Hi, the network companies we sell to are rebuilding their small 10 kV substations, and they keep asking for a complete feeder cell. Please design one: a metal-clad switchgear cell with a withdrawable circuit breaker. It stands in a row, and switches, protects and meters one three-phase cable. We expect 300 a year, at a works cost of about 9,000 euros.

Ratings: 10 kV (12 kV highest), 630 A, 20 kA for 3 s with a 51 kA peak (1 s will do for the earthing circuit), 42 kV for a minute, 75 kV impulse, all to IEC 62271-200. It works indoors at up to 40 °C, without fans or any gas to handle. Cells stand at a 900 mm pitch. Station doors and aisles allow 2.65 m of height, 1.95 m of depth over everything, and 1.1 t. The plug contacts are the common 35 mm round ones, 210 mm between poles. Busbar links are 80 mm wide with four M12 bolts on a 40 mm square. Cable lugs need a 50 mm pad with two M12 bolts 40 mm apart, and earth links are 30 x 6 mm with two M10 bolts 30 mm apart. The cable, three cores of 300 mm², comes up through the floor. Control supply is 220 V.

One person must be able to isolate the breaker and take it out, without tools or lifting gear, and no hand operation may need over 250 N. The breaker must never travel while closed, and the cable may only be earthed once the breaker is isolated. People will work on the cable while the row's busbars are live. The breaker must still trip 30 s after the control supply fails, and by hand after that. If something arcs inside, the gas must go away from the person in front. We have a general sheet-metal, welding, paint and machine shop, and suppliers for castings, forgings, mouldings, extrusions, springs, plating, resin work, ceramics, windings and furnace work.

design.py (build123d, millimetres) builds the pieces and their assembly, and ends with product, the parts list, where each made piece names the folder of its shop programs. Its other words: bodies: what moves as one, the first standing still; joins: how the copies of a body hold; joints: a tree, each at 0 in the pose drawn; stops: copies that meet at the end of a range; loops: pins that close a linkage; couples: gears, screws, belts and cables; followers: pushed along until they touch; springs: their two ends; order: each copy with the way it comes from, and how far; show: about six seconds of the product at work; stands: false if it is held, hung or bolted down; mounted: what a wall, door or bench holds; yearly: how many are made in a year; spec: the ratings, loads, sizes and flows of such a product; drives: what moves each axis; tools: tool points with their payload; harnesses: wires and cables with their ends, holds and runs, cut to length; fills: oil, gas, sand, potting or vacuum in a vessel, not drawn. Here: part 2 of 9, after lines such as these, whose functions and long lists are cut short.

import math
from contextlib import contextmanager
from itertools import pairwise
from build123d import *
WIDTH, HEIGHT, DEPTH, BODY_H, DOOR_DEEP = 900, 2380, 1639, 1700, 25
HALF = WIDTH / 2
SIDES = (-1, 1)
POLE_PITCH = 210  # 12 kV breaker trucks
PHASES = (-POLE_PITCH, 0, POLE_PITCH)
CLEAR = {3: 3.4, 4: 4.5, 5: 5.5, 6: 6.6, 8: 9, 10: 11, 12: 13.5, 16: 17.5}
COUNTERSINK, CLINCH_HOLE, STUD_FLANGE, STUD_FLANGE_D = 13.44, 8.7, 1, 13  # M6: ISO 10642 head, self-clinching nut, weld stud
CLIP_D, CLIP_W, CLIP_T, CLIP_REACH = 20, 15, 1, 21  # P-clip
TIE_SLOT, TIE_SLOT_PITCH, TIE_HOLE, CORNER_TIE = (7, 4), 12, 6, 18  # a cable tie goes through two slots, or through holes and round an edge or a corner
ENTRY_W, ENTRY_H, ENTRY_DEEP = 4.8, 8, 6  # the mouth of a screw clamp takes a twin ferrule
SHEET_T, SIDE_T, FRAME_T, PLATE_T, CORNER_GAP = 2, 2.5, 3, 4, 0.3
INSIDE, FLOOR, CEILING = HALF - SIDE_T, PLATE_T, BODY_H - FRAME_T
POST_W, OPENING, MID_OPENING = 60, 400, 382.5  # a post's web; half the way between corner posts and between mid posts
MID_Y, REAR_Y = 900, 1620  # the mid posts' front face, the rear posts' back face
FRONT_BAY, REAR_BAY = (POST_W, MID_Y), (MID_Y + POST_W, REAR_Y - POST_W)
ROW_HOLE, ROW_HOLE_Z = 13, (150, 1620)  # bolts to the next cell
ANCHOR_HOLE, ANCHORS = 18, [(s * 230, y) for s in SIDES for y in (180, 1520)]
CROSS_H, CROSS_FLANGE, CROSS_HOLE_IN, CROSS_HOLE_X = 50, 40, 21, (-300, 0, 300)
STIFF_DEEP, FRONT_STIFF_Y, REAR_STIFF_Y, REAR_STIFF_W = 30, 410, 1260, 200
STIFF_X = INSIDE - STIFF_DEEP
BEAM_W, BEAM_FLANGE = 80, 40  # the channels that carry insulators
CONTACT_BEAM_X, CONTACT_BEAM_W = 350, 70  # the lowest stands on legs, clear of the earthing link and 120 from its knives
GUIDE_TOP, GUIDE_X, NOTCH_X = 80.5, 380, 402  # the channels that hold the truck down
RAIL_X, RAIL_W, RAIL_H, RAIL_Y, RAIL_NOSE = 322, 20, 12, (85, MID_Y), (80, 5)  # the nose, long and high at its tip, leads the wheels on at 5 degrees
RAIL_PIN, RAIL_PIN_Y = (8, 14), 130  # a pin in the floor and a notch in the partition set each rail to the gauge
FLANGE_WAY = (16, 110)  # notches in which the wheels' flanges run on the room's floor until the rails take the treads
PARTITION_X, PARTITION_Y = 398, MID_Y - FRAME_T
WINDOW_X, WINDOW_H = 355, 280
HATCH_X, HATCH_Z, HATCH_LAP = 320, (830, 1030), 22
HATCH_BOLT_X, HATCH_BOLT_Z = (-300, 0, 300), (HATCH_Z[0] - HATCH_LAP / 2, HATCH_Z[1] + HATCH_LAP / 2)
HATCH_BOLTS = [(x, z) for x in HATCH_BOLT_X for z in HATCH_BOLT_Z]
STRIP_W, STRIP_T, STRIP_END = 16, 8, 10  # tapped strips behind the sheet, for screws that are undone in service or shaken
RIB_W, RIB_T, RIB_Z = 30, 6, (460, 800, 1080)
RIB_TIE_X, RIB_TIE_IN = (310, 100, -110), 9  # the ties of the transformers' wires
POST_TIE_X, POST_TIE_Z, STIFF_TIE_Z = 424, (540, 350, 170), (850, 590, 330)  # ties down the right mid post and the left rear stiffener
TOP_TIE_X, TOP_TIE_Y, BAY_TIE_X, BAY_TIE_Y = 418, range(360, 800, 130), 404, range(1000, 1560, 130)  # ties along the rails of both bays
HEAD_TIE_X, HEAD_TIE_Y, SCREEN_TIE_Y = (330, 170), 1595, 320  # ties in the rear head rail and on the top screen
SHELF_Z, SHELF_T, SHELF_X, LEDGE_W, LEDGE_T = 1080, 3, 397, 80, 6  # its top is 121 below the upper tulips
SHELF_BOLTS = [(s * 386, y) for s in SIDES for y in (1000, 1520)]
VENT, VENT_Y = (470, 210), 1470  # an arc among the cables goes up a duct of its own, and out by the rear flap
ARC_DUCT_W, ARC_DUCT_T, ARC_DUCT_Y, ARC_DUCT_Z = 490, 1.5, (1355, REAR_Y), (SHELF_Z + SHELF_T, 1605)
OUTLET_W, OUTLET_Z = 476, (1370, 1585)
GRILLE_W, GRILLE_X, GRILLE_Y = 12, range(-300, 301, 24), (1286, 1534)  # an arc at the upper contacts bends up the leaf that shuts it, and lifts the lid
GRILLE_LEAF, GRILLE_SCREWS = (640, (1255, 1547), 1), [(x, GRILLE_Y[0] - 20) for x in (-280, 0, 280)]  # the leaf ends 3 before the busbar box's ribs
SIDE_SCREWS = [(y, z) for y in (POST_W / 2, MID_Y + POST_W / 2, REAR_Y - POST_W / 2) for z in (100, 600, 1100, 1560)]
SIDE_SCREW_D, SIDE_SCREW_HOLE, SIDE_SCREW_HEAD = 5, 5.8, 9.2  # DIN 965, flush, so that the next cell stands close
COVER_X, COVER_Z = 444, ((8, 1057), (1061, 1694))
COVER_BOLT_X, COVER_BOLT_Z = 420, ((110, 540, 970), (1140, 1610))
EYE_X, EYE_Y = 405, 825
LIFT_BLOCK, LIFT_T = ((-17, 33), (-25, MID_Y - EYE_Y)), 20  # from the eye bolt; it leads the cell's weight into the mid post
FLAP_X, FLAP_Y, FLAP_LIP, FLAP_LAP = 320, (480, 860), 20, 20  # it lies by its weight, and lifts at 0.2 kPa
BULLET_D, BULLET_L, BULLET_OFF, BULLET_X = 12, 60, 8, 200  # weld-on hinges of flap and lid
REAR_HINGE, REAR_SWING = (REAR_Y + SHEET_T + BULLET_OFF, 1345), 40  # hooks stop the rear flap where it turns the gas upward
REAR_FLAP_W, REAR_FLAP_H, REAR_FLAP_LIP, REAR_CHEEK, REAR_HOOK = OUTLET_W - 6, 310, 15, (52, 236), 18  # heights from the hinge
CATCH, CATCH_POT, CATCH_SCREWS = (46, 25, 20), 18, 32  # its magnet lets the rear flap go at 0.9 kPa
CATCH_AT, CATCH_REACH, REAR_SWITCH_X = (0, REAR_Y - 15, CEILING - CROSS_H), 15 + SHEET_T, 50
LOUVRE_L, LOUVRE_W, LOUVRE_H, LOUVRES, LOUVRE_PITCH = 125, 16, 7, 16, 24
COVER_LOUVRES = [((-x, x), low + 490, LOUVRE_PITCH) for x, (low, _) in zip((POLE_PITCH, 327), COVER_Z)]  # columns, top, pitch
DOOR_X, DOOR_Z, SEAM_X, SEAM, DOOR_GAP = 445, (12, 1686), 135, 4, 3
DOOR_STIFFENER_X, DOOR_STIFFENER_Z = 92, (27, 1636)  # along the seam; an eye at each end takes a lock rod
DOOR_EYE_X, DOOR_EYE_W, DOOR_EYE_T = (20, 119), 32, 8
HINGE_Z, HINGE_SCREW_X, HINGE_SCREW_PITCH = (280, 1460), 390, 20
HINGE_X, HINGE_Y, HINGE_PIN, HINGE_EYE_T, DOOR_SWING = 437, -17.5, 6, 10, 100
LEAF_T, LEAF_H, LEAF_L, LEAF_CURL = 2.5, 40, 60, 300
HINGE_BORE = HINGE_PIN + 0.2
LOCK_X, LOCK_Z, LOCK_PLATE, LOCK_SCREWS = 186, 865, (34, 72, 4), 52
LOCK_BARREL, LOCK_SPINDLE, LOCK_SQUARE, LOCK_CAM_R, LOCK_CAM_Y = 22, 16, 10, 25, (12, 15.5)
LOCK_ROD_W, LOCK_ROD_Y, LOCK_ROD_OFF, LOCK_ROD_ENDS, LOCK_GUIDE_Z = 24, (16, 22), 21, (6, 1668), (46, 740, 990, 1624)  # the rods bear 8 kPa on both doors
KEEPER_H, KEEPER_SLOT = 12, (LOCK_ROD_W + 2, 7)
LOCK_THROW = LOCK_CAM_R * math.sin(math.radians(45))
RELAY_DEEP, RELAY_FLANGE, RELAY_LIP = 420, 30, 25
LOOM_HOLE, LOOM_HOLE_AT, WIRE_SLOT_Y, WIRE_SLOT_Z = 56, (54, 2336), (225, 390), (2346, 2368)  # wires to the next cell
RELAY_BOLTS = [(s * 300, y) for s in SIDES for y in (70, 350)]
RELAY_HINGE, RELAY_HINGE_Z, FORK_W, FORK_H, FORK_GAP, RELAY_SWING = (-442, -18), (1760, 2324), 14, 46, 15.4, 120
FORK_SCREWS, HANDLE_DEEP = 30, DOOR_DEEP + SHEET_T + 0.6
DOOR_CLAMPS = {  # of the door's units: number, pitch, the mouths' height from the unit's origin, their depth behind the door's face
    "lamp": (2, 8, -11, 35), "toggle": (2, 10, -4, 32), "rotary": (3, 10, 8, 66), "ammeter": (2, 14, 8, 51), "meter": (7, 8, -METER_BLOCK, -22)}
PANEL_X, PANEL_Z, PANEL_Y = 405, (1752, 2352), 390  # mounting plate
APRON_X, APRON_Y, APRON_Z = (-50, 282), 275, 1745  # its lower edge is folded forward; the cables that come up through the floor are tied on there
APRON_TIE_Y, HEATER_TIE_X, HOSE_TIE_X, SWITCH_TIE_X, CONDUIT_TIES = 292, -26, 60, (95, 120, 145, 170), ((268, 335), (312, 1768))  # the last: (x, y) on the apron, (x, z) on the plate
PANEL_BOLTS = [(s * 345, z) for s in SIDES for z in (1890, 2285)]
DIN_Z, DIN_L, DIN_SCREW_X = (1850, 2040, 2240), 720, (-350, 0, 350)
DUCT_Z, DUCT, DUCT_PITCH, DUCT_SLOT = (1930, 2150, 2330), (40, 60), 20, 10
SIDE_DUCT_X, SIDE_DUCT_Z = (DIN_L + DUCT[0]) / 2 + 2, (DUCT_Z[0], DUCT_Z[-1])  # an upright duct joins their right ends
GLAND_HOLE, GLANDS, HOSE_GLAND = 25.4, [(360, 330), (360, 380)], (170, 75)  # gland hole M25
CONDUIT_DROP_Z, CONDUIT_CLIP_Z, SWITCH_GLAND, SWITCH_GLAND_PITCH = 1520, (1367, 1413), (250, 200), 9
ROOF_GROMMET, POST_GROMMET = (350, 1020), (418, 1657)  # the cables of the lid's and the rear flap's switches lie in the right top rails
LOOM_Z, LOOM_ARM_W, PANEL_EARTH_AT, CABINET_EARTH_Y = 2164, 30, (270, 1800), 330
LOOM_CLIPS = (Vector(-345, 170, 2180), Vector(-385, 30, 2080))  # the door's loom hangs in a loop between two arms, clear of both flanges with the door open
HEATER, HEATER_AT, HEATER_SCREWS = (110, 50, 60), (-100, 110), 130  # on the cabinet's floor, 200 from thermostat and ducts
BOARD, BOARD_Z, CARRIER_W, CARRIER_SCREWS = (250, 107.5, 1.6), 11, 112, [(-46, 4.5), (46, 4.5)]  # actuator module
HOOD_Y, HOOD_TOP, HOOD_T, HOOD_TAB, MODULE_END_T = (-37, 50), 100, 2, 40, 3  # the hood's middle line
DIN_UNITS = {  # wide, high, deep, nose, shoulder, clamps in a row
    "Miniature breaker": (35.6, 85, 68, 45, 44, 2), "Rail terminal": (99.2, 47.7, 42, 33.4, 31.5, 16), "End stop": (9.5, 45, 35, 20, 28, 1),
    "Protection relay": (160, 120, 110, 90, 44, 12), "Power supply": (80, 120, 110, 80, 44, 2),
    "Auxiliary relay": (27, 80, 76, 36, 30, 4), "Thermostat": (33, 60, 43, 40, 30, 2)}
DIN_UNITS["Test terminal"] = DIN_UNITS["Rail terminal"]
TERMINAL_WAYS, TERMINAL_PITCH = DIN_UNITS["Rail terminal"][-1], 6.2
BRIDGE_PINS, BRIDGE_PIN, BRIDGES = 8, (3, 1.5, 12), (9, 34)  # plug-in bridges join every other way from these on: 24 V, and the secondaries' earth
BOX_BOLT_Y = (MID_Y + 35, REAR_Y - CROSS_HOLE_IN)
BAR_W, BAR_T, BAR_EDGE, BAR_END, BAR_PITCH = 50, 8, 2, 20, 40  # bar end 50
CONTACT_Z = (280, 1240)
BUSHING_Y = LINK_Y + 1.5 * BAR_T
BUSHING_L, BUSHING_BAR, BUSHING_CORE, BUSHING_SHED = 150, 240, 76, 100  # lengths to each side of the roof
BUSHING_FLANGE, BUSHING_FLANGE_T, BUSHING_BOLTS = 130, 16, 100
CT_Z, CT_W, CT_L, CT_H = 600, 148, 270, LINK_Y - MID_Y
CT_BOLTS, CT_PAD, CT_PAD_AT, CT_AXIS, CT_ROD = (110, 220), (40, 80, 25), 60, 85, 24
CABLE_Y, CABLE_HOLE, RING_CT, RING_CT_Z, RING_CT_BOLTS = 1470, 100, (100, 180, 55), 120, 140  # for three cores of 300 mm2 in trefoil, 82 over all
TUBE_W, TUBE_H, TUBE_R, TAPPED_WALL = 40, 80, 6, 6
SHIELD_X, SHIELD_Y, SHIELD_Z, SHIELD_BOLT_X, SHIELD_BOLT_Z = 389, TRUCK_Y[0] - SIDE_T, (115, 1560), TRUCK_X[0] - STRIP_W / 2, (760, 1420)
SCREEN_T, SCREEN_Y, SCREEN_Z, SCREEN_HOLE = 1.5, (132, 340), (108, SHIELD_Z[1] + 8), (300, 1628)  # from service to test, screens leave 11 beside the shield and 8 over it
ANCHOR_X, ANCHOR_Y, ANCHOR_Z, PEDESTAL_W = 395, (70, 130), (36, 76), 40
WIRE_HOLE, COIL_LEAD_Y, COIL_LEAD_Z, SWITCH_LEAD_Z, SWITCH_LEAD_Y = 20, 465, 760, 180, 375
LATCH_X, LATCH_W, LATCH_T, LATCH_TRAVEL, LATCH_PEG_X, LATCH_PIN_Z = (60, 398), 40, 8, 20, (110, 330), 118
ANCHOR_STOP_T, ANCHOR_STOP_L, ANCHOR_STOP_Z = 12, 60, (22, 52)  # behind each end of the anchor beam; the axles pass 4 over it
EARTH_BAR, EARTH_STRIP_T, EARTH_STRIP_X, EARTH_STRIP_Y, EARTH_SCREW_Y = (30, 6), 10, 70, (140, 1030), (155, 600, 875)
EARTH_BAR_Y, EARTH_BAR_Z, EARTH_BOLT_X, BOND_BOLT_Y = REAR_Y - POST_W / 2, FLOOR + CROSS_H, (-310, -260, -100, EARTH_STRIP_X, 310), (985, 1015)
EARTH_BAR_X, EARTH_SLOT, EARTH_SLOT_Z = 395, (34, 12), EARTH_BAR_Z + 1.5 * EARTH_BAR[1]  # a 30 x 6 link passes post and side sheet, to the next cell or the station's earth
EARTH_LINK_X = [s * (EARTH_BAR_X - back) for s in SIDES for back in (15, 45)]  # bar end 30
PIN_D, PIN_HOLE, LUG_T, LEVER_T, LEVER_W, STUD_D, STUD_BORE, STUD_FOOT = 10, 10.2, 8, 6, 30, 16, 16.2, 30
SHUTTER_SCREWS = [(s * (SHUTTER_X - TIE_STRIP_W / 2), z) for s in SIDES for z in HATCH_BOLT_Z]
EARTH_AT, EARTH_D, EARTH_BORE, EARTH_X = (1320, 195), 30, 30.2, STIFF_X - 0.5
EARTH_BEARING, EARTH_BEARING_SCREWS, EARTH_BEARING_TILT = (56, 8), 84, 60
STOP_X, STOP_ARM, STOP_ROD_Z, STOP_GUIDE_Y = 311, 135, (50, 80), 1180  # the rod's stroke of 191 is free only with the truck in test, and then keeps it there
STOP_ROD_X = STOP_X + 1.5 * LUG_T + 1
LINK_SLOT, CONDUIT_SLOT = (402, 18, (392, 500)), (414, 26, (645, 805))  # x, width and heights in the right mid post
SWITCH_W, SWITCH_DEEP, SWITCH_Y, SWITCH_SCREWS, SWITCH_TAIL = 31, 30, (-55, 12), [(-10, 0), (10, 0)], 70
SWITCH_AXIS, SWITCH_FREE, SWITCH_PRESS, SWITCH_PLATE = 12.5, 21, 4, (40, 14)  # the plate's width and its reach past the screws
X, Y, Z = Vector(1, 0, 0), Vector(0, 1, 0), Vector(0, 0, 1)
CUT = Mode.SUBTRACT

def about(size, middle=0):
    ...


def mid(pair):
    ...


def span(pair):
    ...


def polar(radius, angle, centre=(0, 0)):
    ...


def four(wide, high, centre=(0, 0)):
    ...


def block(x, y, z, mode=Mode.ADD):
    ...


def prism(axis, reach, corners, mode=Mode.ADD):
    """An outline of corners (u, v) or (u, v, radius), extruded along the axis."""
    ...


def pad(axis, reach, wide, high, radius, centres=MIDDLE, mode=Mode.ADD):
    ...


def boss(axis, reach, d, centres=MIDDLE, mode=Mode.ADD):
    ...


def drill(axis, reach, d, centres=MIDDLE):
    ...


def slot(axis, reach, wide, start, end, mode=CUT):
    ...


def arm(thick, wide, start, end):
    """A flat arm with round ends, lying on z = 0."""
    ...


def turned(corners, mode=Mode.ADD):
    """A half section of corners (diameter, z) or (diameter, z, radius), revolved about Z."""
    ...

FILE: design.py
def folded(axis, reach, path, t, thicknesses=1):
    """Sheet or flat bar along the middle line `path`, with an inside radius of so many thicknesses at each bend."""
    points, r = [Vector(*p) for p in path], thicknesses * t
    runs = [(b - a).normalized() for a, b in zip(points, points[1:])]
    left, right = [], []
    for point, before, after in zip(points, [runs[0], *runs], [*runs, runs[-1]]):
        mitre = Z.cross(before + after) * (t / 2 / (1 + before.dot(after)))
        turn = before.cross(after).Z
        radii = (0, 0) if abs(turn) < 1e-9 else (r, r + t) if turn > 0 else (r + t, r)
        left.append(((point + mitre).X, (point + mitre).Y, radii[0]))
        right.append(((point - mitre).X, (point - mitre).Y, radii[1]))
    prism(axis, reach, right + left[::-1])


def tray(x, y, t, left=0, right=0, low=0, high=0):
    """A sheet with its outer face on z = 0 and flanges of the given depths folded toward -z; they meet corner to corner over a square relief."""
    def section(ends, first, last):
        start = [(ends[0] + t / 2, -first), (ends[0] + t / 2, -t / 2)] if first else [(ends[0], -t / 2)]
        end = [(ends[1] - t / 2, -t / 2), (ends[1] - t / 2, -last)] if last else [(ends[1], -t / 2)]
        return start + end

    def between(ends, first, last):
        return (ends[0] + 2 * t * bool(first), ends[1] - 2 * t * bool(last))

    if left or right:
        folded("Y", between(y, low, high), section(x, left, right), t)
    if low or high:
        folded("X", between(x, left, right), section(y, low, high), t)
    for u, inward_x, side in zip(x, (1, -1), (left, right)):
        for v, inward_y, end in zip(y, (1, -1), (low, high)):
            if side and end:
                block((u, u + inward_x * t), (v + inward_y * (t + CORNER_GAP), v + inward_y * 2 * t), (-side, -2 * t))
                block((u + inward_x * (t + CORNER_GAP), u + inward_x * 2 * t), (v, v + inward_y * t), (-end, -2 * t))


def channel(reach, web, flange, t=FRAME_T):
    """A bent channel along x, its web on z = 0 and its flanges toward -z."""
    tray(reach, about(web), t, low=flange, high=flange)


def tube(reach, wide=TUBE_W, high=TUBE_H, wall=FRAME_T):
    """Rectangular tube along x."""
    pad("X", reach, wide, high, TUBE_R - FRAME_T + wall)
    pad("X", reach, wide - 2 * wall, high - 2 * wall, TUBE_R - FRAME_T, mode=CUT)


def tie_slots(axis, reach, centres, upright=False):
    """Two slots astride each centre, for a tie round wires that run along u, or along v if upright."""
    places = [(u + off, v) if upright else (u, v + off) for u, v in centres for off in about(TIE_SLOT_PITCH)]
    pad(axis, reach, *TIE_SLOT[::-1 if upright else 1], 1, places, CUT)


def louvre_middles(columns, top, pitch):
    return [(x, top - k * pitch) for x in columns for k in range(LOUVRES)]


def louvres(field, t, face=0, way=1):
    """Columns of hoods, open downward, that rise from the sheet's face at z = face along way x z."""
    for z, mode in ((face, Mode.ADD), (face - way * t, CUT)):
        with Locations(*[Location((*middle, z), (0, 90 - 90 * way, 0)) for middle in louvre_middles(*field)]):
            Wedge(LOUVRE_L, LOUVRE_H, LOUVRE_W, LOUVRE_H, LOUVRE_W, LOUVRE_L - LOUVRE_H, LOUVRE_W, rotation=(90, 0, 0), align=(Align.CENTER, Align.MIN, Align.CENTER), mode=mode)


def lap(end, way):
    """The two holes of a bar end 50, from that end up (1) or down (-1)."""
    return [(end[0], end[1] + way * along) for along in (BAR_END, BAR_END + BAR_PITCH)]


def ring(outside, bore, high, edge=0):
    with BuildPart() as part:
        boss("Z", (0, high), outside)
        if edge:
            chamfer(part.edges().filter_by(GeomType.CIRCLE), edge)
        drill("Z", (0, high), bore)
    return part.part


def coil_spring(outside, wire, fitted):
    return ring(outside, outside - 2 * wire, fitted)


# ---------------------------------------------------------------- Frame
# Long members and panels take their lengths and heights from the cell's centre line, front face and floor.
def make_floor():
    with BuildPart() as part:
        block((-INSIDE, INSIDE), (0, REAR_Y), (0, FLOOR))
        drill("Z", (0, FLOOR), ANCHOR_HOLE, ANCHORS)
        pad("Z", (0, FLOOR), FLANGE_WAY[0], 2 * FLANGE_WAY[1], 5, [(s * (RAIL_X - (RAIL_W + FLANGE_WAY[0]) / 2), 0) for s in SIDES], CUT)
        drill("Z", (0, FLOOR), CABLE_HOLE, [(0, CABLE_Y)])
        drill("Z", (0, FLOOR), RAIL_PIN[0] + 0.3, [(s * RAIL_X, RAIL_PIN_Y) for s in SIDES])
        drill("Z", (0, FLOOR), 6, [(EARTH_STRIP_X, y) for y in EARTH_SCREW_Y + BOND_BOLT_Y])
    return part.part


def make_roof():
    through = (0, FRAME_T)
    with BuildPart() as part:
        block((-INSIDE, INSIDE), (0, DEPTH), through)
        pad("Z", through, 2 * (FLAP_X - FLAP_LAP), span(FLAP_Y) - 2 * FLAP_LAP, 10, [(0, mid(FLAP_Y))], CUT)
        drill("Z", through, BUSHING_SHED + 4, [(x, BUSHING_Y) for x in PHASES])
        block((-POLE_PITCH, POLE_PITCH), about(FRAME_T, BUSHING_Y), through, CUT)  # no closed steel ring round a phase
        drill("Z", through, CLEAR[8], [p for x in PHASES for p in four(BUSHING_BOLTS, BUSHING_BOLTS, (x, BUSHING_Y))])
        drill("Z", through, CLEAR[8], RELAY_BOLTS + [(x, y) for x in CROSS_HOLE_X for y in BOX_BOLT_Y])
        drill("Z", through, CLEAR[16], [(s * EYE_X, EYE_Y) for s in SIDES])
        drill("Z", through, GLAND_HOLE, GLANDS + [HOSE_GLAND, SWITCH_GLAND])
        drill("Z", through, WIRE_HOLE, [ROOF_GROMMET])
        drill("Z", through, 4, GRILLE_SCREWS + [(x, HEATER_AT[1]) for x in about(HEATER_SCREWS, HEATER_AT[0])])
        with BuildSketch():
            with Locations(*[(x, mid(GRILLE_Y)) for x in GRILLE_X]):
                SlotCenterToCenter(span(GRILLE_Y), GRILLE_W, rotation=90)
        extrude(amount=FRAME_T, mode=CUT)
    return part.part


def side_sheet(thick, screws):
    with BuildPart() as part:
        block((0, DEPTH), (0, BODY_H), (0, thick))
        drill("Z", (0, thick), ROW_HOLE, [(POST_W / 2, z) for z in ROW_HOLE_Z])
        pad("Z", (0, thick), *EARTH_SLOT, 2, [(EARTH_BAR_Y, EARTH_SLOT_Z)], CUT)
        if screws:
            countersunk(thick, screws, SIDE_SCREW_HOLE, SIDE_SCREW_HEAD)
    return part.part


def make_left_side_sheet():  # welded on, so it needs no thickness for countersinks
    return side_sheet(SHEET_T, [])


def make_right_side_sheet():
    return side_sheet(SIDE_T, SIDE_SCREWS)


def post(opening):
    channel((FLOOR, CEILING), POST_W, INSIDE - opening)
    drill("Z", (-FRAME_T, 0), SIDE_SCREW_D, sorted({(z, 0) for _, z in SIDE_SCREWS}))


def make_front_post():
    with BuildPart() as part:
        post(OPENING)
        drill("Z", (-FRAME_T, 0), ROW_HOLE, [(z, 0) for z in ROW_HOLE_Z])
    return part.part


def make_left_mid_post():
    with BuildPart() as part:
        channel((FLOOR, CEILING), POST_W, INSIDE - MID_OPENING)
    return part.part


def make_right_mid_post():
    with BuildPart() as part:
        post(MID_OPENING)
        for x, wide, heights in (LINK_SLOT, CONDUIT_SLOT):
            slot("Y", about(POST_W), wide, *[(z, x - INSIDE) for z in heights])
        drill("Y", about(POST_W), WIRE_HOLE, [(POST_GROMMET[1], POST_GROMMET[0] - INSIDE)])
        tie_slots("Y", (-POST_W / 2, 0), [(z, POST_TIE_X - INSIDE) for z in POST_TIE_Z])
    return part.part


def make_rear_post():
    with BuildPart() as part:
        post(OPENING)
        drill("Y", about(POST_W), CLEAR[6], [(z, COVER_BOLT_X - INSIDE) for row in COVER_BOLT_Z for z in row])
        pad("Z", (-FRAME_T, 0), *EARTH_SLOT[::-1], 2, [(EARTH_SLOT_Z, 0)], CUT)
    return part.part


def make_truck_guide():
    with BuildPart() as part:
        channel(FRONT_BAY, GUIDE_TOP - FLOOR, INSIDE - GUIDE_X)
        block(about(LATCH_W + 1, mid(ANCHOR_Y)), about(GUIDE_TOP), (GUIDE_X - INSIDE, NOTCH_X - INSIDE), CUT)  # notch for the latch
    return part.part


def make_anchor_stop():  # its toe is keyed in the guide's lower notch, which is cut in line with the latch's
    (front, back), (toe, top), face, seat = about(LATCH_W + 0.6, mid(ANCHOR_Y)), ANCHOR_STOP_Z, ANCHOR_Y[1], FLOOR + FRAME_T
    heel = face + ANCHOR_STOP_L
    with BuildPart() as part:
        prism("Z", (0, ANCHOR_STOP_T), [(front, FLOOR), (back, FLOOR), (back, seat), (heel, seat), (heel, toe, 6), (face + 20, top, 6), (face, top, 1), (face, toe, 6), (front, toe, 6)])
    return part.part


def make_lifting_block():
    with BuildPart() as part:
        block(*LIFT_BLOCK, about(LIFT_T))
        drill("Z", about(LIFT_T), 16)
    return part.part


def make_top_rail():
    with BuildPart() as part:
        channel(FRONT_BAY, POST_W, POST_W)
        drill("Y", about(POST_W), CLEAR[16], [(EYE_Y, EYE_X - INSIDE)])
        tie_slots("Y", (-POST_W / 2, 0), [(y, TOP_TIE_X - INSIDE) for y in TOP_TIE_Y])
    return part.part


def make_rear_bay_rail():
    with BuildPart() as part:
        channel(about(span(REAR_BAY)), POST_W, POST_W)
        tie_slots("Y", about(POST_W), [(y - mid(REAR_BAY), BAY_TIE_X - INSIDE) for y in BAY_TIE_Y])
    return part.part


def make_front_stiffener():
    with BuildPart() as part:
        channel((GUIDE_TOP, CEILING - POST_W), POST_W, STIFF_DEEP)
        drill("Y", about(POST_W), TIE_HOLE, [(CONDUIT_DROP_Z, -CORNER_TIE)])  # a tie goes round the corner
        drill("Z", (-FRAME_T, 0), TIE_HOLE, [(CONDUIT_DROP_Z, y) for y in about(POST_W - 2 * CORNER_TIE)])
    return part.part


def bearing_screws():
    return [polar(r, EARTH_BEARING_TILT, EARTH_AT) for r in about(EARTH_BEARING_SCREWS)]


def make_rear_stiffener():
    with BuildPart() as part:
        channel((FLOOR + POST_W, CEILING - POST_W), REAR_STIFF_W, STIFF_DEEP)
        drill("Z", (-FRAME_T, 0), CLINCH_HOLE, [(z, s * (y - REAR_STIFF_Y)) for y, z in bearing_screws() for s in SIDES])
        tie_slots("Z", (-FRAME_T, 0), [(z, 0) for z in STIFF_TIE_Z])
    return part.part


def make_head_rail():
    with BuildPart() as part:
        channel((-OPENING, OPENING), CROSS_H, CROSS_FLANGE)
        block(about(LOCK_ROD_W + 4, LOCK_X + LOCK_ROD_OFF), (-CROSS_H / 2, 0), about(span(LOCK_ROD_Y) + 1, -mid(LOCK_ROD_Y)), CUT)
    return part.part


def cross_rail(holes=(), flange=CROSS_FLANGE, hole_in=CROSS_HOLE_IN):
    channel((-OPENING, OPENING), CROSS_H, flange)
    for x, d in holes:
        drill("Y", (0, CROSS_H / 2), CLEAR[d], [(-x, -hole_in)])


def make_cross_rail():
    with BuildPart() as part:
        cross_rail()
    return part.part


def make_rear_head_rail():
    screws = [*about(CATCH_SCREWS, CATCH_AT[0]), *(REAR_SWITCH_X + x for x, _ in SWITCH_SCREWS)]
    with BuildPart() as part:
        cross_rail([(x, 8) for x in CROSS_HOLE_X])
        drill("Y", (-CROSS_H / 2, 0), 4, [(-x, CATCH_AT[1] - REAR_Y) for x in screws])
        tie_slots("Y", (-CROSS_H / 2, 0), [(-x, HEAD_TIE_Y - REAR_Y) for x in HEAD_TIE_X])
    return part.part


def make_rear_sill():
    with BuildPart() as part:
        cross_rail([(x, 8) for x in EARTH_BOLT_X] + [(x, 10) for x in EARTH_LINK_X], REAR_Y - EARTH_BAR_Y + EARTH_BAR[0] / 2, REAR_Y - EARTH_BAR_Y)
    return part.part


def insulator_beam(half, web=BEAM_W):
    with BuildPart() as part:
        channel((-half, half), web, BEAM_FLANGE, PLATE_T)
        drill("Z", (-PLATE_T, 0), CLEAR[12], [(x, 0) for x in PHASES])
    return part.part


def make_insulator_beam():
    return insulator_beam(STIFF_X)


def make_contact_beam():
    return insulator_beam(CONTACT_BEAM_X, CONTACT_BEAM_W)


def make_beam_leg():
    with BuildPart() as part:
        block(about(LUG_T), (0, BEAM_FLANGE), (FLOOR, CONTACT_Z[0] + CONTACT_BEAM_W / 2))
    return part.part


def make_shelf_ledge():
    with BuildPart() as part:
        block((-LEDGE_W, 0), about(span(REAR_BAY)), (-LEDGE_T, 0))
        block((-STIFF_DEEP, 0), about(REAR_STIFF_W + 1), (-LEDGE_T, 0), CUT)
        drill("Z", (-LEDGE_T, 0), 6, [(x - INSIDE, y - REAR_STIFF_Y) for x, y in SHELF_BOLTS if x > 0])
    return part.part


def post_plate(inner, deep):  # it closes a post's hollow at the shelf
    with BuildPart() as part:
        pad("Z", (-FRAME_T, 0), INSIDE - FRAME_T - inner, deep, 4)
    return part.part


def make_mid_post_plate():
    return post_plate(MID_OPENING, POST_W - 2 * FRAME_T)


def make_rear_post_plate():  # it ends at the cover strip
    return post_plate(OPENING, POST_W - 2 * FRAME_T - STRIP_T)


def stop_rod_slot(x, through):
    block(about(LUG_T + 1, x), about(span(STOP_ROD_Z) + 1, mid(STOP_ROD_Z)), through, CUT)


def make_partition():
    through, (link_x, link_w, link_z) = (-FRAME_T, 0), LINK_SLOT
    with BuildPart() as part:
        block((-PARTITION_X, PARTITION_X), (GUIDE_TOP, CEILING - POST_W), through)
        block((-GUIDE_X, GUIDE_X), (FLOOR, CEILING), through)
        pad("Z", through, 2 * WINDOW_X, WINDOW_H, 20, [(0, z) for z in CONTACT_Z], CUT)
        pad("Z", through, 2 * HATCH_X, span(HATCH_Z), 20, [(0, mid(HATCH_Z))], CUT)
        drill("Z", through, CLEAR[6], HATCH_BOLTS)
        drill("Z", through, 6.3, SHUTTER_SCREWS)  # close, for the shoulders to bear on
        drill("Z", through, CLEAR[10], [p for x in PHASES for p in four(*CT_BOLTS, (x, CT_Z))])
        stop_rod_slot(STOP_ROD_X, through)
        for s in SIDES:
            block(about(RAIL_W + 0.4, s * RAIL_X), (FLOOR, FLOOR + RAIL_H + 0.5), through, CUT)
        block(about(EARTH_BAR[0] + 2, EARTH_STRIP_X), (FLOOR, FLOOR + EARTH_STRIP_T + 1), through, CUT)
        slot("Z", through, link_w + 2, *[(link_x, z) for z in link_z])
    return part.part


def make_side_screen():  # a channel on each side sheet; x runs up it
    with BuildPart() as part:
        channel((SCREEN_Z[0], CEILING - POST_W - 1), SCREEN_Y[1] - POST_W - 1, INSIDE - OPENING, SCREEN_T)
    return part.part


def make_top_screen():  # drawn from below
    face, high = (SCREEN_Y[0], SCREEN_Y[0] + SCREEN_T), CEILING - SCREEN_Z[1]
    with BuildPart() as part:
        tray(about(2 * OPENING - 1), SCREEN_Y, SCREEN_T, high - POST_W, high - POST_W, low=high)
        for s in SIDES:  # room for the top rails
            block(about(2 * POST_W + 2, s * INSIDE), face, about(2 * POST_W + 2, -high), CUT)
        block(about(2 * (INSIDE - 2 * FRAME_T) - 1), face, about(POST_W - 2 * FRAME_T - 2, POST_W / 2 - high))  # ears close their hollows
        drill("Y", face, WIRE_HOLE, [(-SCREEN_HOLE[0], SCREEN_Z[1] - SCREEN_HOLE[1])])
        tie_slots("Z", (-SCREEN_T, 0), [(-SWITCH_GLAND[0], SCREEN_TIE_Y)], upright=True)
    return part.part


def tapped_strip(holes):
    with BuildPart() as part:
        block((min(holes) - STRIP_END, max(holes) + STRIP_END), about(STRIP_W), (-STRIP_T, 0))
        drill("Z", (-STRIP_T, 0), 6, [(x, 0) for x in holes])
    return part.part


def make_cover_strip():
    return tapped_strip([z for row in COVER_BOLT_Z for z in row])


def make_hatch_strip():
    return tapped_strip([x for x, z in HATCH_BOLTS + SHUTTER_SCREWS if z == HATCH_BOLT_Z[0]])


def make_shield_strip():
    return tapped_strip(SHIELD_BOLT_Z)


def make_partition_rib():
    with BuildPart() as part:
        block((-MID_OPENING, MID_OPENING), (0, RIB_W), (-RIB_T, 0))
        drill("Z", (-RIB_T, 0), TIE_HOLE, [(x, RIB_W - RIB_TIE_IN) for x in RIB_TIE_X])
    return part.part


def make_running_rail():
    with BuildPart() as part:
        block(about(RAIL_W), (0, span(RAIL_Y)), (0, RAIL_H))
        drill("Z", (0, RAIL_H), RAIL_PIN[0], [(0, RAIL_PIN_Y - RAIL_Y[0])])
    return part.part


def make_rail_nose():
    long, tip = RAIL_NOSE
    with BuildPart() as part:
        prism("X", about(RAIL_W), [(-long, 0), (0, 0), (0, RAIL_H), (-long, tip)])
    return part.part


def lock_rod_slot(through):
    block(about(LOCK_ROD_W + 0.6), about(span(LOCK_ROD_Y) + 0.6), through, CUT)


def make_lock_keeper():
    long, wide = KEEPER_SLOT
    with BuildPart() as part:
        block(about(50), about(25), (0, KEEPER_H))
        slot("Z", (0, KEEPER_H), wide, *[(x, 0) for x in about(long)])
    return part.part


def make_hatch():
    with BuildPart() as part:
        pad("Z", (0, SHEET_T), 2 * (HATCH_X + HATCH_LAP), span(HATCH_Z) + 2 * HATCH_LAP, 5)
        drill("Z", (0, SHEET_T), CLEAR[6], [(x, z - mid(HATCH_Z)) for x, z in HATCH_BOLTS])
    return part.part


def make_earthed_shelf():
    half = [(MID_OPENING - 1, MID_Y + 1), (MID_OPENING - 1, REAR_BAY[0] + 2, 3.5), (SHELF_X, REAR_BAY[0] + 2), (SHELF_X, REAR_Y - 1)]
    with BuildPart() as part:
        prism("Z", (0, SHELF_T), half + [(-x, *rest) for x, *rest in reversed(half)])
        drill("Z", (0, SHELF_T), CLEAR[6], SHELF_BOLTS)
        pad("Z", (0, SHELF_T), *VENT, 10, [(0, VENT_Y)], CUT)
    return part.part

def make_relief_panel():
    wide, deep, thick = GRILLE_LEAF
    with BuildPart() as part:
        pad("Z", (0, thick), wide, span(deep), 10, [(0, mid(deep))])
        drill("Z", (0, thick), CLEAR[4], GRILLE_SCREWS)
    return part.part


def rear_cover(k):
    deep = DEPTH - REAR_Y
    tray((-COVER_X, COVER_X), COVER_Z[k], SHEET_T, deep, deep, deep, deep)
    drill("Z", (-SHEET_T, 0), CLEAR[6], [(s * COVER_BOLT_X, z) for s in SIDES for z in COVER_BOLT_Z[k]])
    louvres(COVER_LOUVRES[k], SHEET_T, -SHEET_T, -1)


def make_lower_rear_cover():
    with BuildPart() as part:
        rear_cover(0)
    return part.part


def make_upper_rear_cover():
    through, rail = (-SHEET_T, 0), CATCH_AT[2]
    with BuildPart() as part:
        rear_cover(1)
        block(about(OUTLET_W), OUTLET_Z, through, CUT)
        drill("Z", through, CATCH_POT + 6, [(CATCH_AT[0], rail - CATCH[2] / 2), (REAR_SWITCH_X, rail - SWITCH_AXIS)])
    return part.part


def make_arc_duct():  # it stands on the shelf; the upper rear cover is its fourth wall, and they come off together
    with BuildPart() as part:
        tray(about(ARC_DUCT_W), ARC_DUCT_Z, ARC_DUCT_T, span(ARC_DUCT_Y), span(ARC_DUCT_Y))
    return part.part


def make_arc_duct_top():
    (left, right), (front, back) = about(ARC_DUCT_W), ARC_DUCT_Y
    with BuildPart() as part:
        prism("Z", (0, ARC_DUCT_T), [(left, front, 2 * ARC_DUCT_T), (right, front, 2 * ARC_DUCT_T), (right, back), (left, back)])
    return part.part


def make_rear_flap():  # z = 0 lies on the cover, y = 0 is level with the hinge; its cheeks reach into the duct
    (low, high), side, inside = REAR_CHEEK, (REAR_FLAP_W - SHEET_T) / 2, BULLET_OFF + SHEET_T
    hook = [Vector(high + up, inside + back).rotate(Axis.Z, REAR_SWING) - (0, BULLET_OFF) for up, back in ((0, 0), (REAR_HOOK, 0), (REAR_HOOK, 1.5 * REAR_HOOK))]
    with BuildPart() as part:
        tray(about(REAR_FLAP_W - 4 * SHEET_T), (BULLET_OFF, REAR_FLAP_H), SHEET_T, low=REAR_FLAP_LIP)
        folded("Y", REAR_CHEEK, [(-side, REAR_FLAP_LIP), (-side, -SHEET_T / 2), (side, -SHEET_T / 2), (side, REAR_FLAP_LIP)], SHEET_T)
        for s in SIDES:
            prism("X", about(SHEET_T, s * side), [(low, REAR_FLAP_LIP), (high, REAR_FLAP_LIP), *[(corner.X, corner.Y, 2) for corner in hook]])
    return part.part


def make_magnetic_catch():  # its back lies on z = 0, the screws on y = 0
    wide, deep, high = CATCH
    with BuildPart() as part:
        pad("Z", (0, 4), wide, deep, 3)
        block(about(CATCH_POT + 4), about(deep), (0, high))
        boss("Y", (0, CATCH_REACH), CATCH_POT, [(0, high / 2)])
        for x in about(CATCH_SCREWS):
            slot("Z", (0, 4), CLEAR[4], (x, -2), (x, 2))
    return part.part


def make_relief_flap():
    with BuildPart() as part:
        tray((-FLAP_X, FLAP_X), (0, span(FLAP_Y)), SHEET_T, low=FLAP_LIP)
    return part.part


def bullet_half(reach):
    boss("Z", reach, BULLET_D)
    block((0, BULLET_OFF), about(6), reach)


def make_bullet_hinge_pin():
    with BuildPart() as part:
        bullet_half((-BULLET_L / 2, 0))
        boss("Z", (0, 22), 7)
    return part.part


def make_bullet_hinge_socket():
    with BuildPart() as part:
        bullet_half((0, BULLET_L / 2))
        drill("Z", (0, 24), 7.1)
    return part.part


def make_eye_bolt():  # DIN 580 M16
    with BuildPart() as part:
        turned([(0, -27), (16, -27), (16, 0), (35, 0), (35, 6), (24, 12), (0, 12)])
        with Locations((0, 0, 33)):
            Torus(24.5, 7, rotation=(90, 0, 0))
    return part.part


# ---------------------------------------------------------------- Lower doors
def lower_door(reach, side):
    deep = DOOR_DEEP - DOOR_GAP
    tray(reach, DOOR_Z, SHEET_T, deep, deep, deep, deep)
    drill("Z", (-SHEET_T, 0), CLEAR[6], [(side * HINGE_SCREW_X, v) for z in HINGE_Z for v in about(HINGE_SCREW_PITCH, z)])


def lock_holes(at, screws):
    drill("Z", (-SHEET_T, 0), LOCK_BARREL + 0.5, [at])
    drill("Z", (-SHEET_T, 0), CLEAR[4], [(at[0], z) for z in about(screws, at[1])])


def make_left_door():
    with BuildPart() as part:
        lower_door((-DOOR_X, SEAM_X - SEAM / 2), -1)
    return part.part


def make_right_door():
    with BuildPart() as part:
        lower_door((SEAM_X + SEAM / 2, DOOR_X), 1)
        lock_holes((LOCK_X, LOCK_Z), LOCK_SCREWS)
    return part.part


def make_door_strip():
    with BuildPart() as part:
        block((-12, 6), (-DOOR_GAP, 0), about(span(DOOR_Z) - 10))
    return part.part


def make_door_stiffener():
    with BuildPart() as part:
        channel(DOOR_STIFFENER_Z, 50, 18, SHEET_T)
    return part.part


def door_eye(rod_x):
    """It reaches from the left door behind the right one, so that the lock rod bolts both."""
    (heel, edge), (front, back), sheet, tip = DOOR_EYE_X, about(DOOR_EYE_W, mid(LOCK_ROD_Y)), SHEET_T - DOOR_DEEP, rod_x + LOCK_ROD_W
    with BuildPart() as part:
        prism("Z", about(DOOR_EYE_T), [(heel, sheet), (edge, sheet), (edge, front, 4), (tip, front, 4), (tip, back, 8), (DOOR_STIFFENER_X, back, 20), (heel, sheet + 10, 4)])
        pad("Z", about(DOOR_EYE_T), LOCK_ROD_W + 6, span(LOCK_ROD_Y) + 3, 1, [(rod_x, mid(LOCK_ROD_Y))], CUT)
    return part.part


def make_lower_door_eye():
    return door_eye(LOCK_X - LOCK_ROD_OFF)


def make_upper_door_eye():
    return door_eye(LOCK_X + LOCK_ROD_OFF)


def make_hinge_leaf():
    faces = (-HINGE_PIN / 2 - LEAF_T, -HINGE_PIN / 2)
    with BuildPart() as part:
        block((0, LEAF_L), faces, about(LEAF_H))
        revolve(part.faces().sort_by(Axis.X)[0], -Axis.Z, LEAF_CURL)  # rolled knuckle
        drill("Y", faces, CLEAR[6], [(HINGE_X - HINGE_SCREW_X, z) for z in about(HINGE_SCREW_PITCH)])
    return part.part


def make_hinge_eye():
    swing = math.radians(DOOR_SWING)
    stop = (DOOR_X - SHEET_T - HINGE_X) * math.sin(swing) - (HINGE_Y + DOOR_GAP) * math.cos(swing)  # the door's flange meets this edge
    with BuildPart() as part:
        prism("Z", about(HINGE_EYE_T), [(0, -5), (32, -5, 6), (32, -HINGE_Y), (18, -HINGE_Y), (18, stop, 2), (0, stop)])
        boss("Z", about(HINGE_EYE_T), 10)
        drill("Z", about(HINGE_EYE_T), HINGE_BORE)
    return part.part


def lock_housing(plate, screws, deep, collar):
    wide, high, thick = plate
    with BuildPart() as part:
        with BuildSketch():
            Ellipse(wide / 2, high / 2)
        extrude(amount=thick)
        boss("Z", (0.2 - deep, thick + collar), LOCK_BARREL)
        drill("Z", (-deep, thick + collar), LOCK_SPINDLE + 0.1)
        drill("Z", (0, thick), CLEAR[4], [(0, v) for v in about(screws)])
    return part.part


def lock_spindle(deep, top):
    end = -deep - span(LOCK_CAM_Y)
    boss("Z", (-deep, top), LOCK_SPINDLE)
    block(about(LOCK_SQUARE), about(LOCK_SQUARE), (end, -deep))
    drill("Z", (end, end + 14), 6)


def make_lock_housing():
    return lock_housing(LOCK_PLATE, LOCK_SCREWS, DOOR_DEEP + LOCK_CAM_Y[0], 0)


def make_lock_barrel():
    face = LOCK_PLATE[2]
    with BuildPart() as part:
        lock_spindle(DOOR_DEEP + LOCK_CAM_Y[0], face)
        turned([(0, face), (24, face), (24, face + 3, 1.5), (0, face + 3)])
        block(about(2), about(9), (-12, face + 3), CUT)  # keyway
    return part.part


def make_lock_cam():
    thick = span(LOCK_CAM_Y)
    ends = [(s * LOCK_THROW, s * LOCK_THROW) for s in SIDES]
    with BuildPart() as part:
        arm(thick, 22, *ends)
        boss("Z", (-7, 0), 8, ends)
        block(about(LOCK_SQUARE), about(LOCK_SQUARE), (0, thick), CUT)
    return part.part


def lock_rod(length):
    thick = span(LOCK_ROD_Y)
    with BuildPart() as part:
        prism("Z", about(thick), [(-LOCK_ROD_W / 2, -12, 3), (LOCK_ROD_W / 2, -12, 3), (LOCK_ROD_W / 2, length, 6), (-LOCK_ROD_W / 2, length, 6)])
        slot("Z", about(thick), 8.2, (LOCK_THROW - LOCK_ROD_OFF, 0), (LOCK_CAM_R - LOCK_ROD_OFF, 0))
    return part.part


def make_upper_lock_rod():
    return lock_rod(LOCK_ROD_ENDS[1] - LOCK_Z - round(LOCK_THROW))


def make_lower_lock_rod():
    return lock_rod(LOCK_Z - round(LOCK_THROW) - LOCK_ROD_ENDS[0])


def make_lock_rod_guide():
    with BuildPart() as part:
        block(about(38), (SHEET_T - DOOR_DEEP - mid(LOCK_ROD_Y), 9), (0, PLATE_T))
        lock_rod_slot((0, PLATE_T))
    return part.part


# ---------------------------------------------------------------- Relay cabinet
def make_right_cabinet_side():
    with BuildPart() as part:
        tray((0, RELAY_DEEP), (BODY_H, HEIGHT), SHEET_T, RELAY_FLANGE, RELAY_FLANGE)
        drill("Z", (-SHEET_T, 0), LOOM_HOLE, [LOOM_HOLE_AT])
        pad("Z", (-SHEET_T, 0), span(WIRE_SLOT_Y), span(WIRE_SLOT_Z), 3, [(mid(WIRE_SLOT_Y), mid(WIRE_SLOT_Z))], CUT)
    return part.part


def make_left_cabinet_side():
    side = mirror(make_right_cabinet_side(), Plane.XY)
    with BuildPart() as part:
        add(side)
        drill("X", (0, SHEET_T), CLEAR[4], [(v, HALF + RELAY_HINGE[0]) for z in RELAY_HINGE_Z for v in about(FORK_SCREWS, z)])
    return part.part


def cabinet_end():
    tray((SHEET_T - HALF, HALF - SHEET_T), (0, RELAY_DEEP), SHEET_T, low=RELAY_LIP, high=RELAY_LIP)
    for x, y in four(WIDTH, RELAY_DEEP, (0, RELAY_DEEP / 2)):  # room for the sides' flanges
        block(about(2 * RELAY_FLANGE, x), about(6 * SHEET_T, y), (-RELAY_LIP, 0), CUT)


def make_cabinet_top():
    with BuildPart() as part:
        cabinet_end()
    return part.part


def make_cabinet_floor():  # drawn from below
    with BuildPart() as part:
        cabinet_end()
        drill("Z", (-SHEET_T, 0), CLEAR[8], RELAY_BOLTS)
        drill("Z", (-SHEET_T, 0), CLEAR[6], [(-x, HEATER_AT[1]) for x in about(HEATER_SCREWS, HEATER_AT[0])])
        drill("Z", (-SHEET_T, 0), GLAND_HOLE, [(-x, y) for x, y in GLANDS + [HOSE_GLAND, SWITCH_GLAND]])
    return part.part


def make_cabinet_back():
    with BuildPart() as part:
        block(about(WIDTH - 12), about(HEIGHT - BODY_H - 12), (0, SHEET_T))
    return part.part


def make_panel_pillar():
    return ring(16, 6, RELAY_DEEP - 2 * SHEET_T - FRAME_T - PANEL_Y, 0.5)


def make_mounting_plate():
    through, apron, fold = (-FRAME_T, 0), (APRON_Z - FRAME_T, APRON_Z), APRON_Z - FRAME_T / 2
    seat = LOOM_CLIPS[0] + (-CLIP_REACH, CLIP_D / 2 + CLIP_T, 0)
    edge, ahead = -PANEL_X - 2 * FRAME_T, PANEL_Y - seat.Y - FRAME_T / 2
    with BuildPart() as part:
        pad("Z", through, 2 * PANEL_X, span(PANEL_Z), 5, [(0, mid(PANEL_Z))])
        folded("X", APRON_X, [(PANEL_Z[0], -FRAME_T / 2), (fold, -FRAME_T / 2), (fold, PANEL_Y - APRON_Y)], FRAME_T)
        folded("Y", about(LOOM_ARM_W, seat.Z), [(-PANEL_X, -FRAME_T / 2), (edge, -FRAME_T / 2), (edge, ahead), (seat.X + CLIP_REACH, ahead)], FRAME_T)  # the door loom's arm
        drill("Z", about(FRAME_T, ahead), 6, [(seat.X, seat.Z)])
        drill("Z", through, CLEAR[6], PANEL_BOLTS)
        drill("Z", through, 4, [(x, z) for x in DIN_SCREW_X for z in DIN_Z + DUCT_Z] + [(SIDE_DUCT_X, z) for z in SIDE_DUCT_Z])
        tie_slots("Y", apron, [(x, PANEL_Y - APRON_TIE_Y) for x in (HEATER_TIE_X, HOSE_TIE_X, *SWITCH_TIE_X)], upright=True)
        tie_slots("Y", apron, [(x, PANEL_Y - y) for x, y in CONDUIT_TIES[:1]])
        tie_slots("Z", through, CONDUIT_TIES[1:])
    return part.part


def make_din_rail():  # DIN rail 35 x 7.5
    half = [(13.5, 0), (13.5, 6.5), (17.5, 6.5), (17.5, 7.5), (12.5, 7.5), (12.5, 1)]
    with BuildPart() as part:
        prism("X", about(DIN_L), half + [(-u, v) for u, v in reversed(half)])
        with BuildSketch():
            with GridLocations(25, 1, 29, 1):
                SlotOverall(15, 5.3)
        extrude(amount=1, mode=CUT)
    return part.part


def duct_trough(long, screws):
    wide, high = DUCT
    block(about(long), about(wide), (0, high))
    block(about(long), about(wide - 4), (2, high), CUT)
    for y in about(wide):  # grooves for the cover
        block(about(long), about(1.8, y), (high - 4, high - 2), CUT)
    drill("Z", (0, 2), CLEAR[4], [(x, 0) for x in screws])


def make_wire_duct():
    (wide, high), slots = DUCT, DIN_L // 2 // DUCT_PITCH
    with BuildPart() as part:
        duct_trough(DIN_L, DIN_SCREW_X)
        pad("Y", about(wide), DUCT_SLOT, high, 3, [(DUCT_PITCH * k, 0.7 * high) for k in range(1 - slots, slots)], CUT)
    return part.part


def make_side_duct():  # its wall is notched where the other ducts meet it
    wide, high = DUCT
    with BuildPart() as part:
        duct_trough(span(SIDE_DUCT_Z) + wide, about(span(SIDE_DUCT_Z)))
        for z in DUCT_Z:
            block(about(wide, z - mid(SIDE_DUCT_Z)), (0, wide), (2, high), CUT)
        for end in about(span(SIDE_DUCT_Z) + wide - 2):  # end caps keep the upright cover from sliding
            block(about(2, end), about(wide), (0, high + 1.5))
    return part.part


def duct_cover(long):
    side = DUCT[0] / 2
    half = [(side + 1.5, 1.5, 1), (side + 1.5, -4), (side, -4), (side - 0.8, -2), (side, -2), (side, 0)]
    with BuildPart() as part:
        prism("X", about(long - 4), half + [(-u, *rest) for u, *rest in reversed(half)])
    return part.part


def make_duct_cover():
    return duct_cover(DIN_L)


def make_side_duct_cover():
    return duct_cover(span(SIDE_DUCT_Z) + DUCT[0])


def din_foot(wide, high):  # DIN rail 35 x 7.5
    block(about(wide), about(high), (-5.5, 0))
    block(about(wide), about(32), (-5.5, 0), CUT)
    block(about(wide), about(35.2), (-1.2, 0), CUT)


def clamp_row(wide, count):
    return [wide * ((k + 0.5) / count - 0.5) for k in range(count)]


def wire_entries(row, y, z):
    for x in row:
        block(about(ENTRY_W, x), about(2 * ENTRY_DEEP, y), about(ENTRY_H, z), CUT)


def door_clamps(kind, behind=0, housing=True):
    """The screw clamps of a unit whose origin lies so far behind the door's face."""
    count, pitch, mouth, deep = DOOR_CLAMPS[kind]
    if housing:
        block(about(count * pitch), (mouth, mouth - math.copysign(16, mouth)), about(ENTRY_H + 4, behind - deep))
    wire_entries(clamp_row(count * pitch, count), mouth, behind - deep)


def din_case(name):
    """A case on a DIN foot; the rail runs along x, its face on z = 0. Gives the sizes of its front."""
    wide, high, deep, nose, shoulder, clamps = DIN_UNITS[name]
    din_foot(wide, high)
    block(about(wide), about(high), (0, shoulder))
    block(about(wide), about(nose), (shoulder, deep))
    for y in about(high):
        wire_entries(clamp_row(wide, clamps), y, 0.55 * shoulder)
    drill("Z", (shoulder - 5, shoulder), 4.5, [(x, y) for x in clamp_row(wide, clamps) for y in about(mid((nose, high)))])  # clamp screws
    return wide, nose, deep


def din_unit(name):
    with BuildPart() as part:
        din_case(name)
    return part.part


def make_rail_terminal():
    with BuildPart() as part:
        wide, _, front = din_case("Rail terminal")
        for x in clamp_row(wide, TERMINAL_WAYS):  # shafts for a bridge
            block(about(BRIDGE_PIN[0], x), about(BRIDGE_PIN[1]), (front - BRIDGE_PIN[2], front), CUT)
    return part.part


def make_terminal_bridge():  # its first pin stands under the origin
    pins = [2 * TERMINAL_PITCH * k for k in range(BRIDGE_PINS)]
    with BuildPart() as part:
        block((-TERMINAL_PITCH / 2, pins[-1] + TERMINAL_PITCH / 2), about(4), (0, 5))
        for x in pins:
            block(about(BRIDGE_PIN[0], x), about(BRIDGE_PIN[1]), (-BRIDGE_PIN[2], 0))
    return part.part


def make_miniature_breaker():
    with BuildPart() as part:
        wide, _, front = din_case("Miniature breaker")
        prism("X", about(wide - 8), [(-12, front), (2, front), (6, front + 8, 1.5), (1, front + 10, 1.5)])  # its toggle, on
    return part.part


def make_protection_relay():
    with BuildPart() as part:
        *_, front = din_case("Protection relay")
        pad("Z", about(3, front), 80, 30, 2, [(-25, 18)], CUT)  # display
        pad("Z", about(3, front), 12, 12, 2, [(x, -22) for x in range(-59, 10, 17)])  # keys
        boss("Z", about(2, front), 4, [(45, y) for y in range(-30, 31, 12)])  # lamps
    return part.part


def make_power_supply():
    with BuildPart() as part:
        wide, nose, front = din_case("Power supply")
        for x in clamp_row(wide - 4, 9):
            block(about(3.5, x), about(nose), (front - 10, front), CUT)
    return part.part


def make_cabinet_heater():
    long, wide, high = HEATER
    with BuildPart() as part:
        pad("Z", (0, 2), HEATER_SCREWS + 20, wide, 4)
        block(about(long), about(wide), (0, high))
        for x in clamp_row(long - 4, 12):
            block(about(4.5, x), about(wide), (high / 2, high), CUT)
        drill("Z", (0, 2), CLEAR[4], [(x, 0) for x in about(HEATER_SCREWS)])
    return part.part


def make_thermostat():
    with BuildPart() as part:
        *_, front = din_case("Thermostat")
        boss("Z", (front, front + 3), 18)
        block(about(12), about(1.5), (front + 1, front + 3), CUT)
    return part.part


def make_board_carrier():
    long, wide, thick = BOARD
    top = BOARD_Z + thick + 1.5
    with BuildPart() as part:
        din_foot(long, 45)
        block(about(long), about(CARRIER_W), (0, top))
        block(about(long), about(wide - 2.5), (2, top), CUT)
        block(about(long), about(wide + 0.2), (BOARD_Z, BOARD_Z + thick + 0.1), CUT)
        boss("X", about(long), 7, CARRIER_SCREWS)
        drill("X", about(long), 3, CARRIER_SCREWS)
    return part.part


def make_actuator_board():
    long, wide, thick = BOARD
    with BuildPart() as part:
        block(about(long), about(wide), (0, thick))
    return part.part


def make_module_end():
    through, side, top = about(MODULE_END_T), CARRIER_W / 2, HOOD_TOP + 6
    with BuildPart() as part:
        prism("Z", through, [(-side, 0), (side, 0), (side, top, 6), (HOOD_Y[0] - 6, top, 6), (-side, 3 * BOARD_Z, 6)])
        block(about(HOOD_TAB + 0.3, mid(HOOD_Y)), about(HOOD_T + 0.3, HOOD_TOP), through, CUT)
        drill("Z", through, CLEAR[3], CARRIER_SCREWS)
    return part.part


def make_module_hood():  # it keeps fingers from the charged capacitors
    (low, high), foot = HOOD_Y, BOARD_Z + BOARD[2]
    with BuildPart() as part:
        folded("X", about(BOARD[0]), [(low, foot), (low, HOOD_TOP), (high, HOOD_TOP), (high, foot)], HOOD_T)
        block(about(BOARD[0] + 2 * MODULE_END_T), about(HOOD_TAB, mid(HOOD_Y)), about(HOOD_T, HOOD_TOP))
        pad("Y", about(CARRIER_W), 3, 26, 1, [(x, mid((foot, HOOD_TOP))) for x in range(-100, -20, 10)], CUT)  # vents over and under the resistors
    return part.part
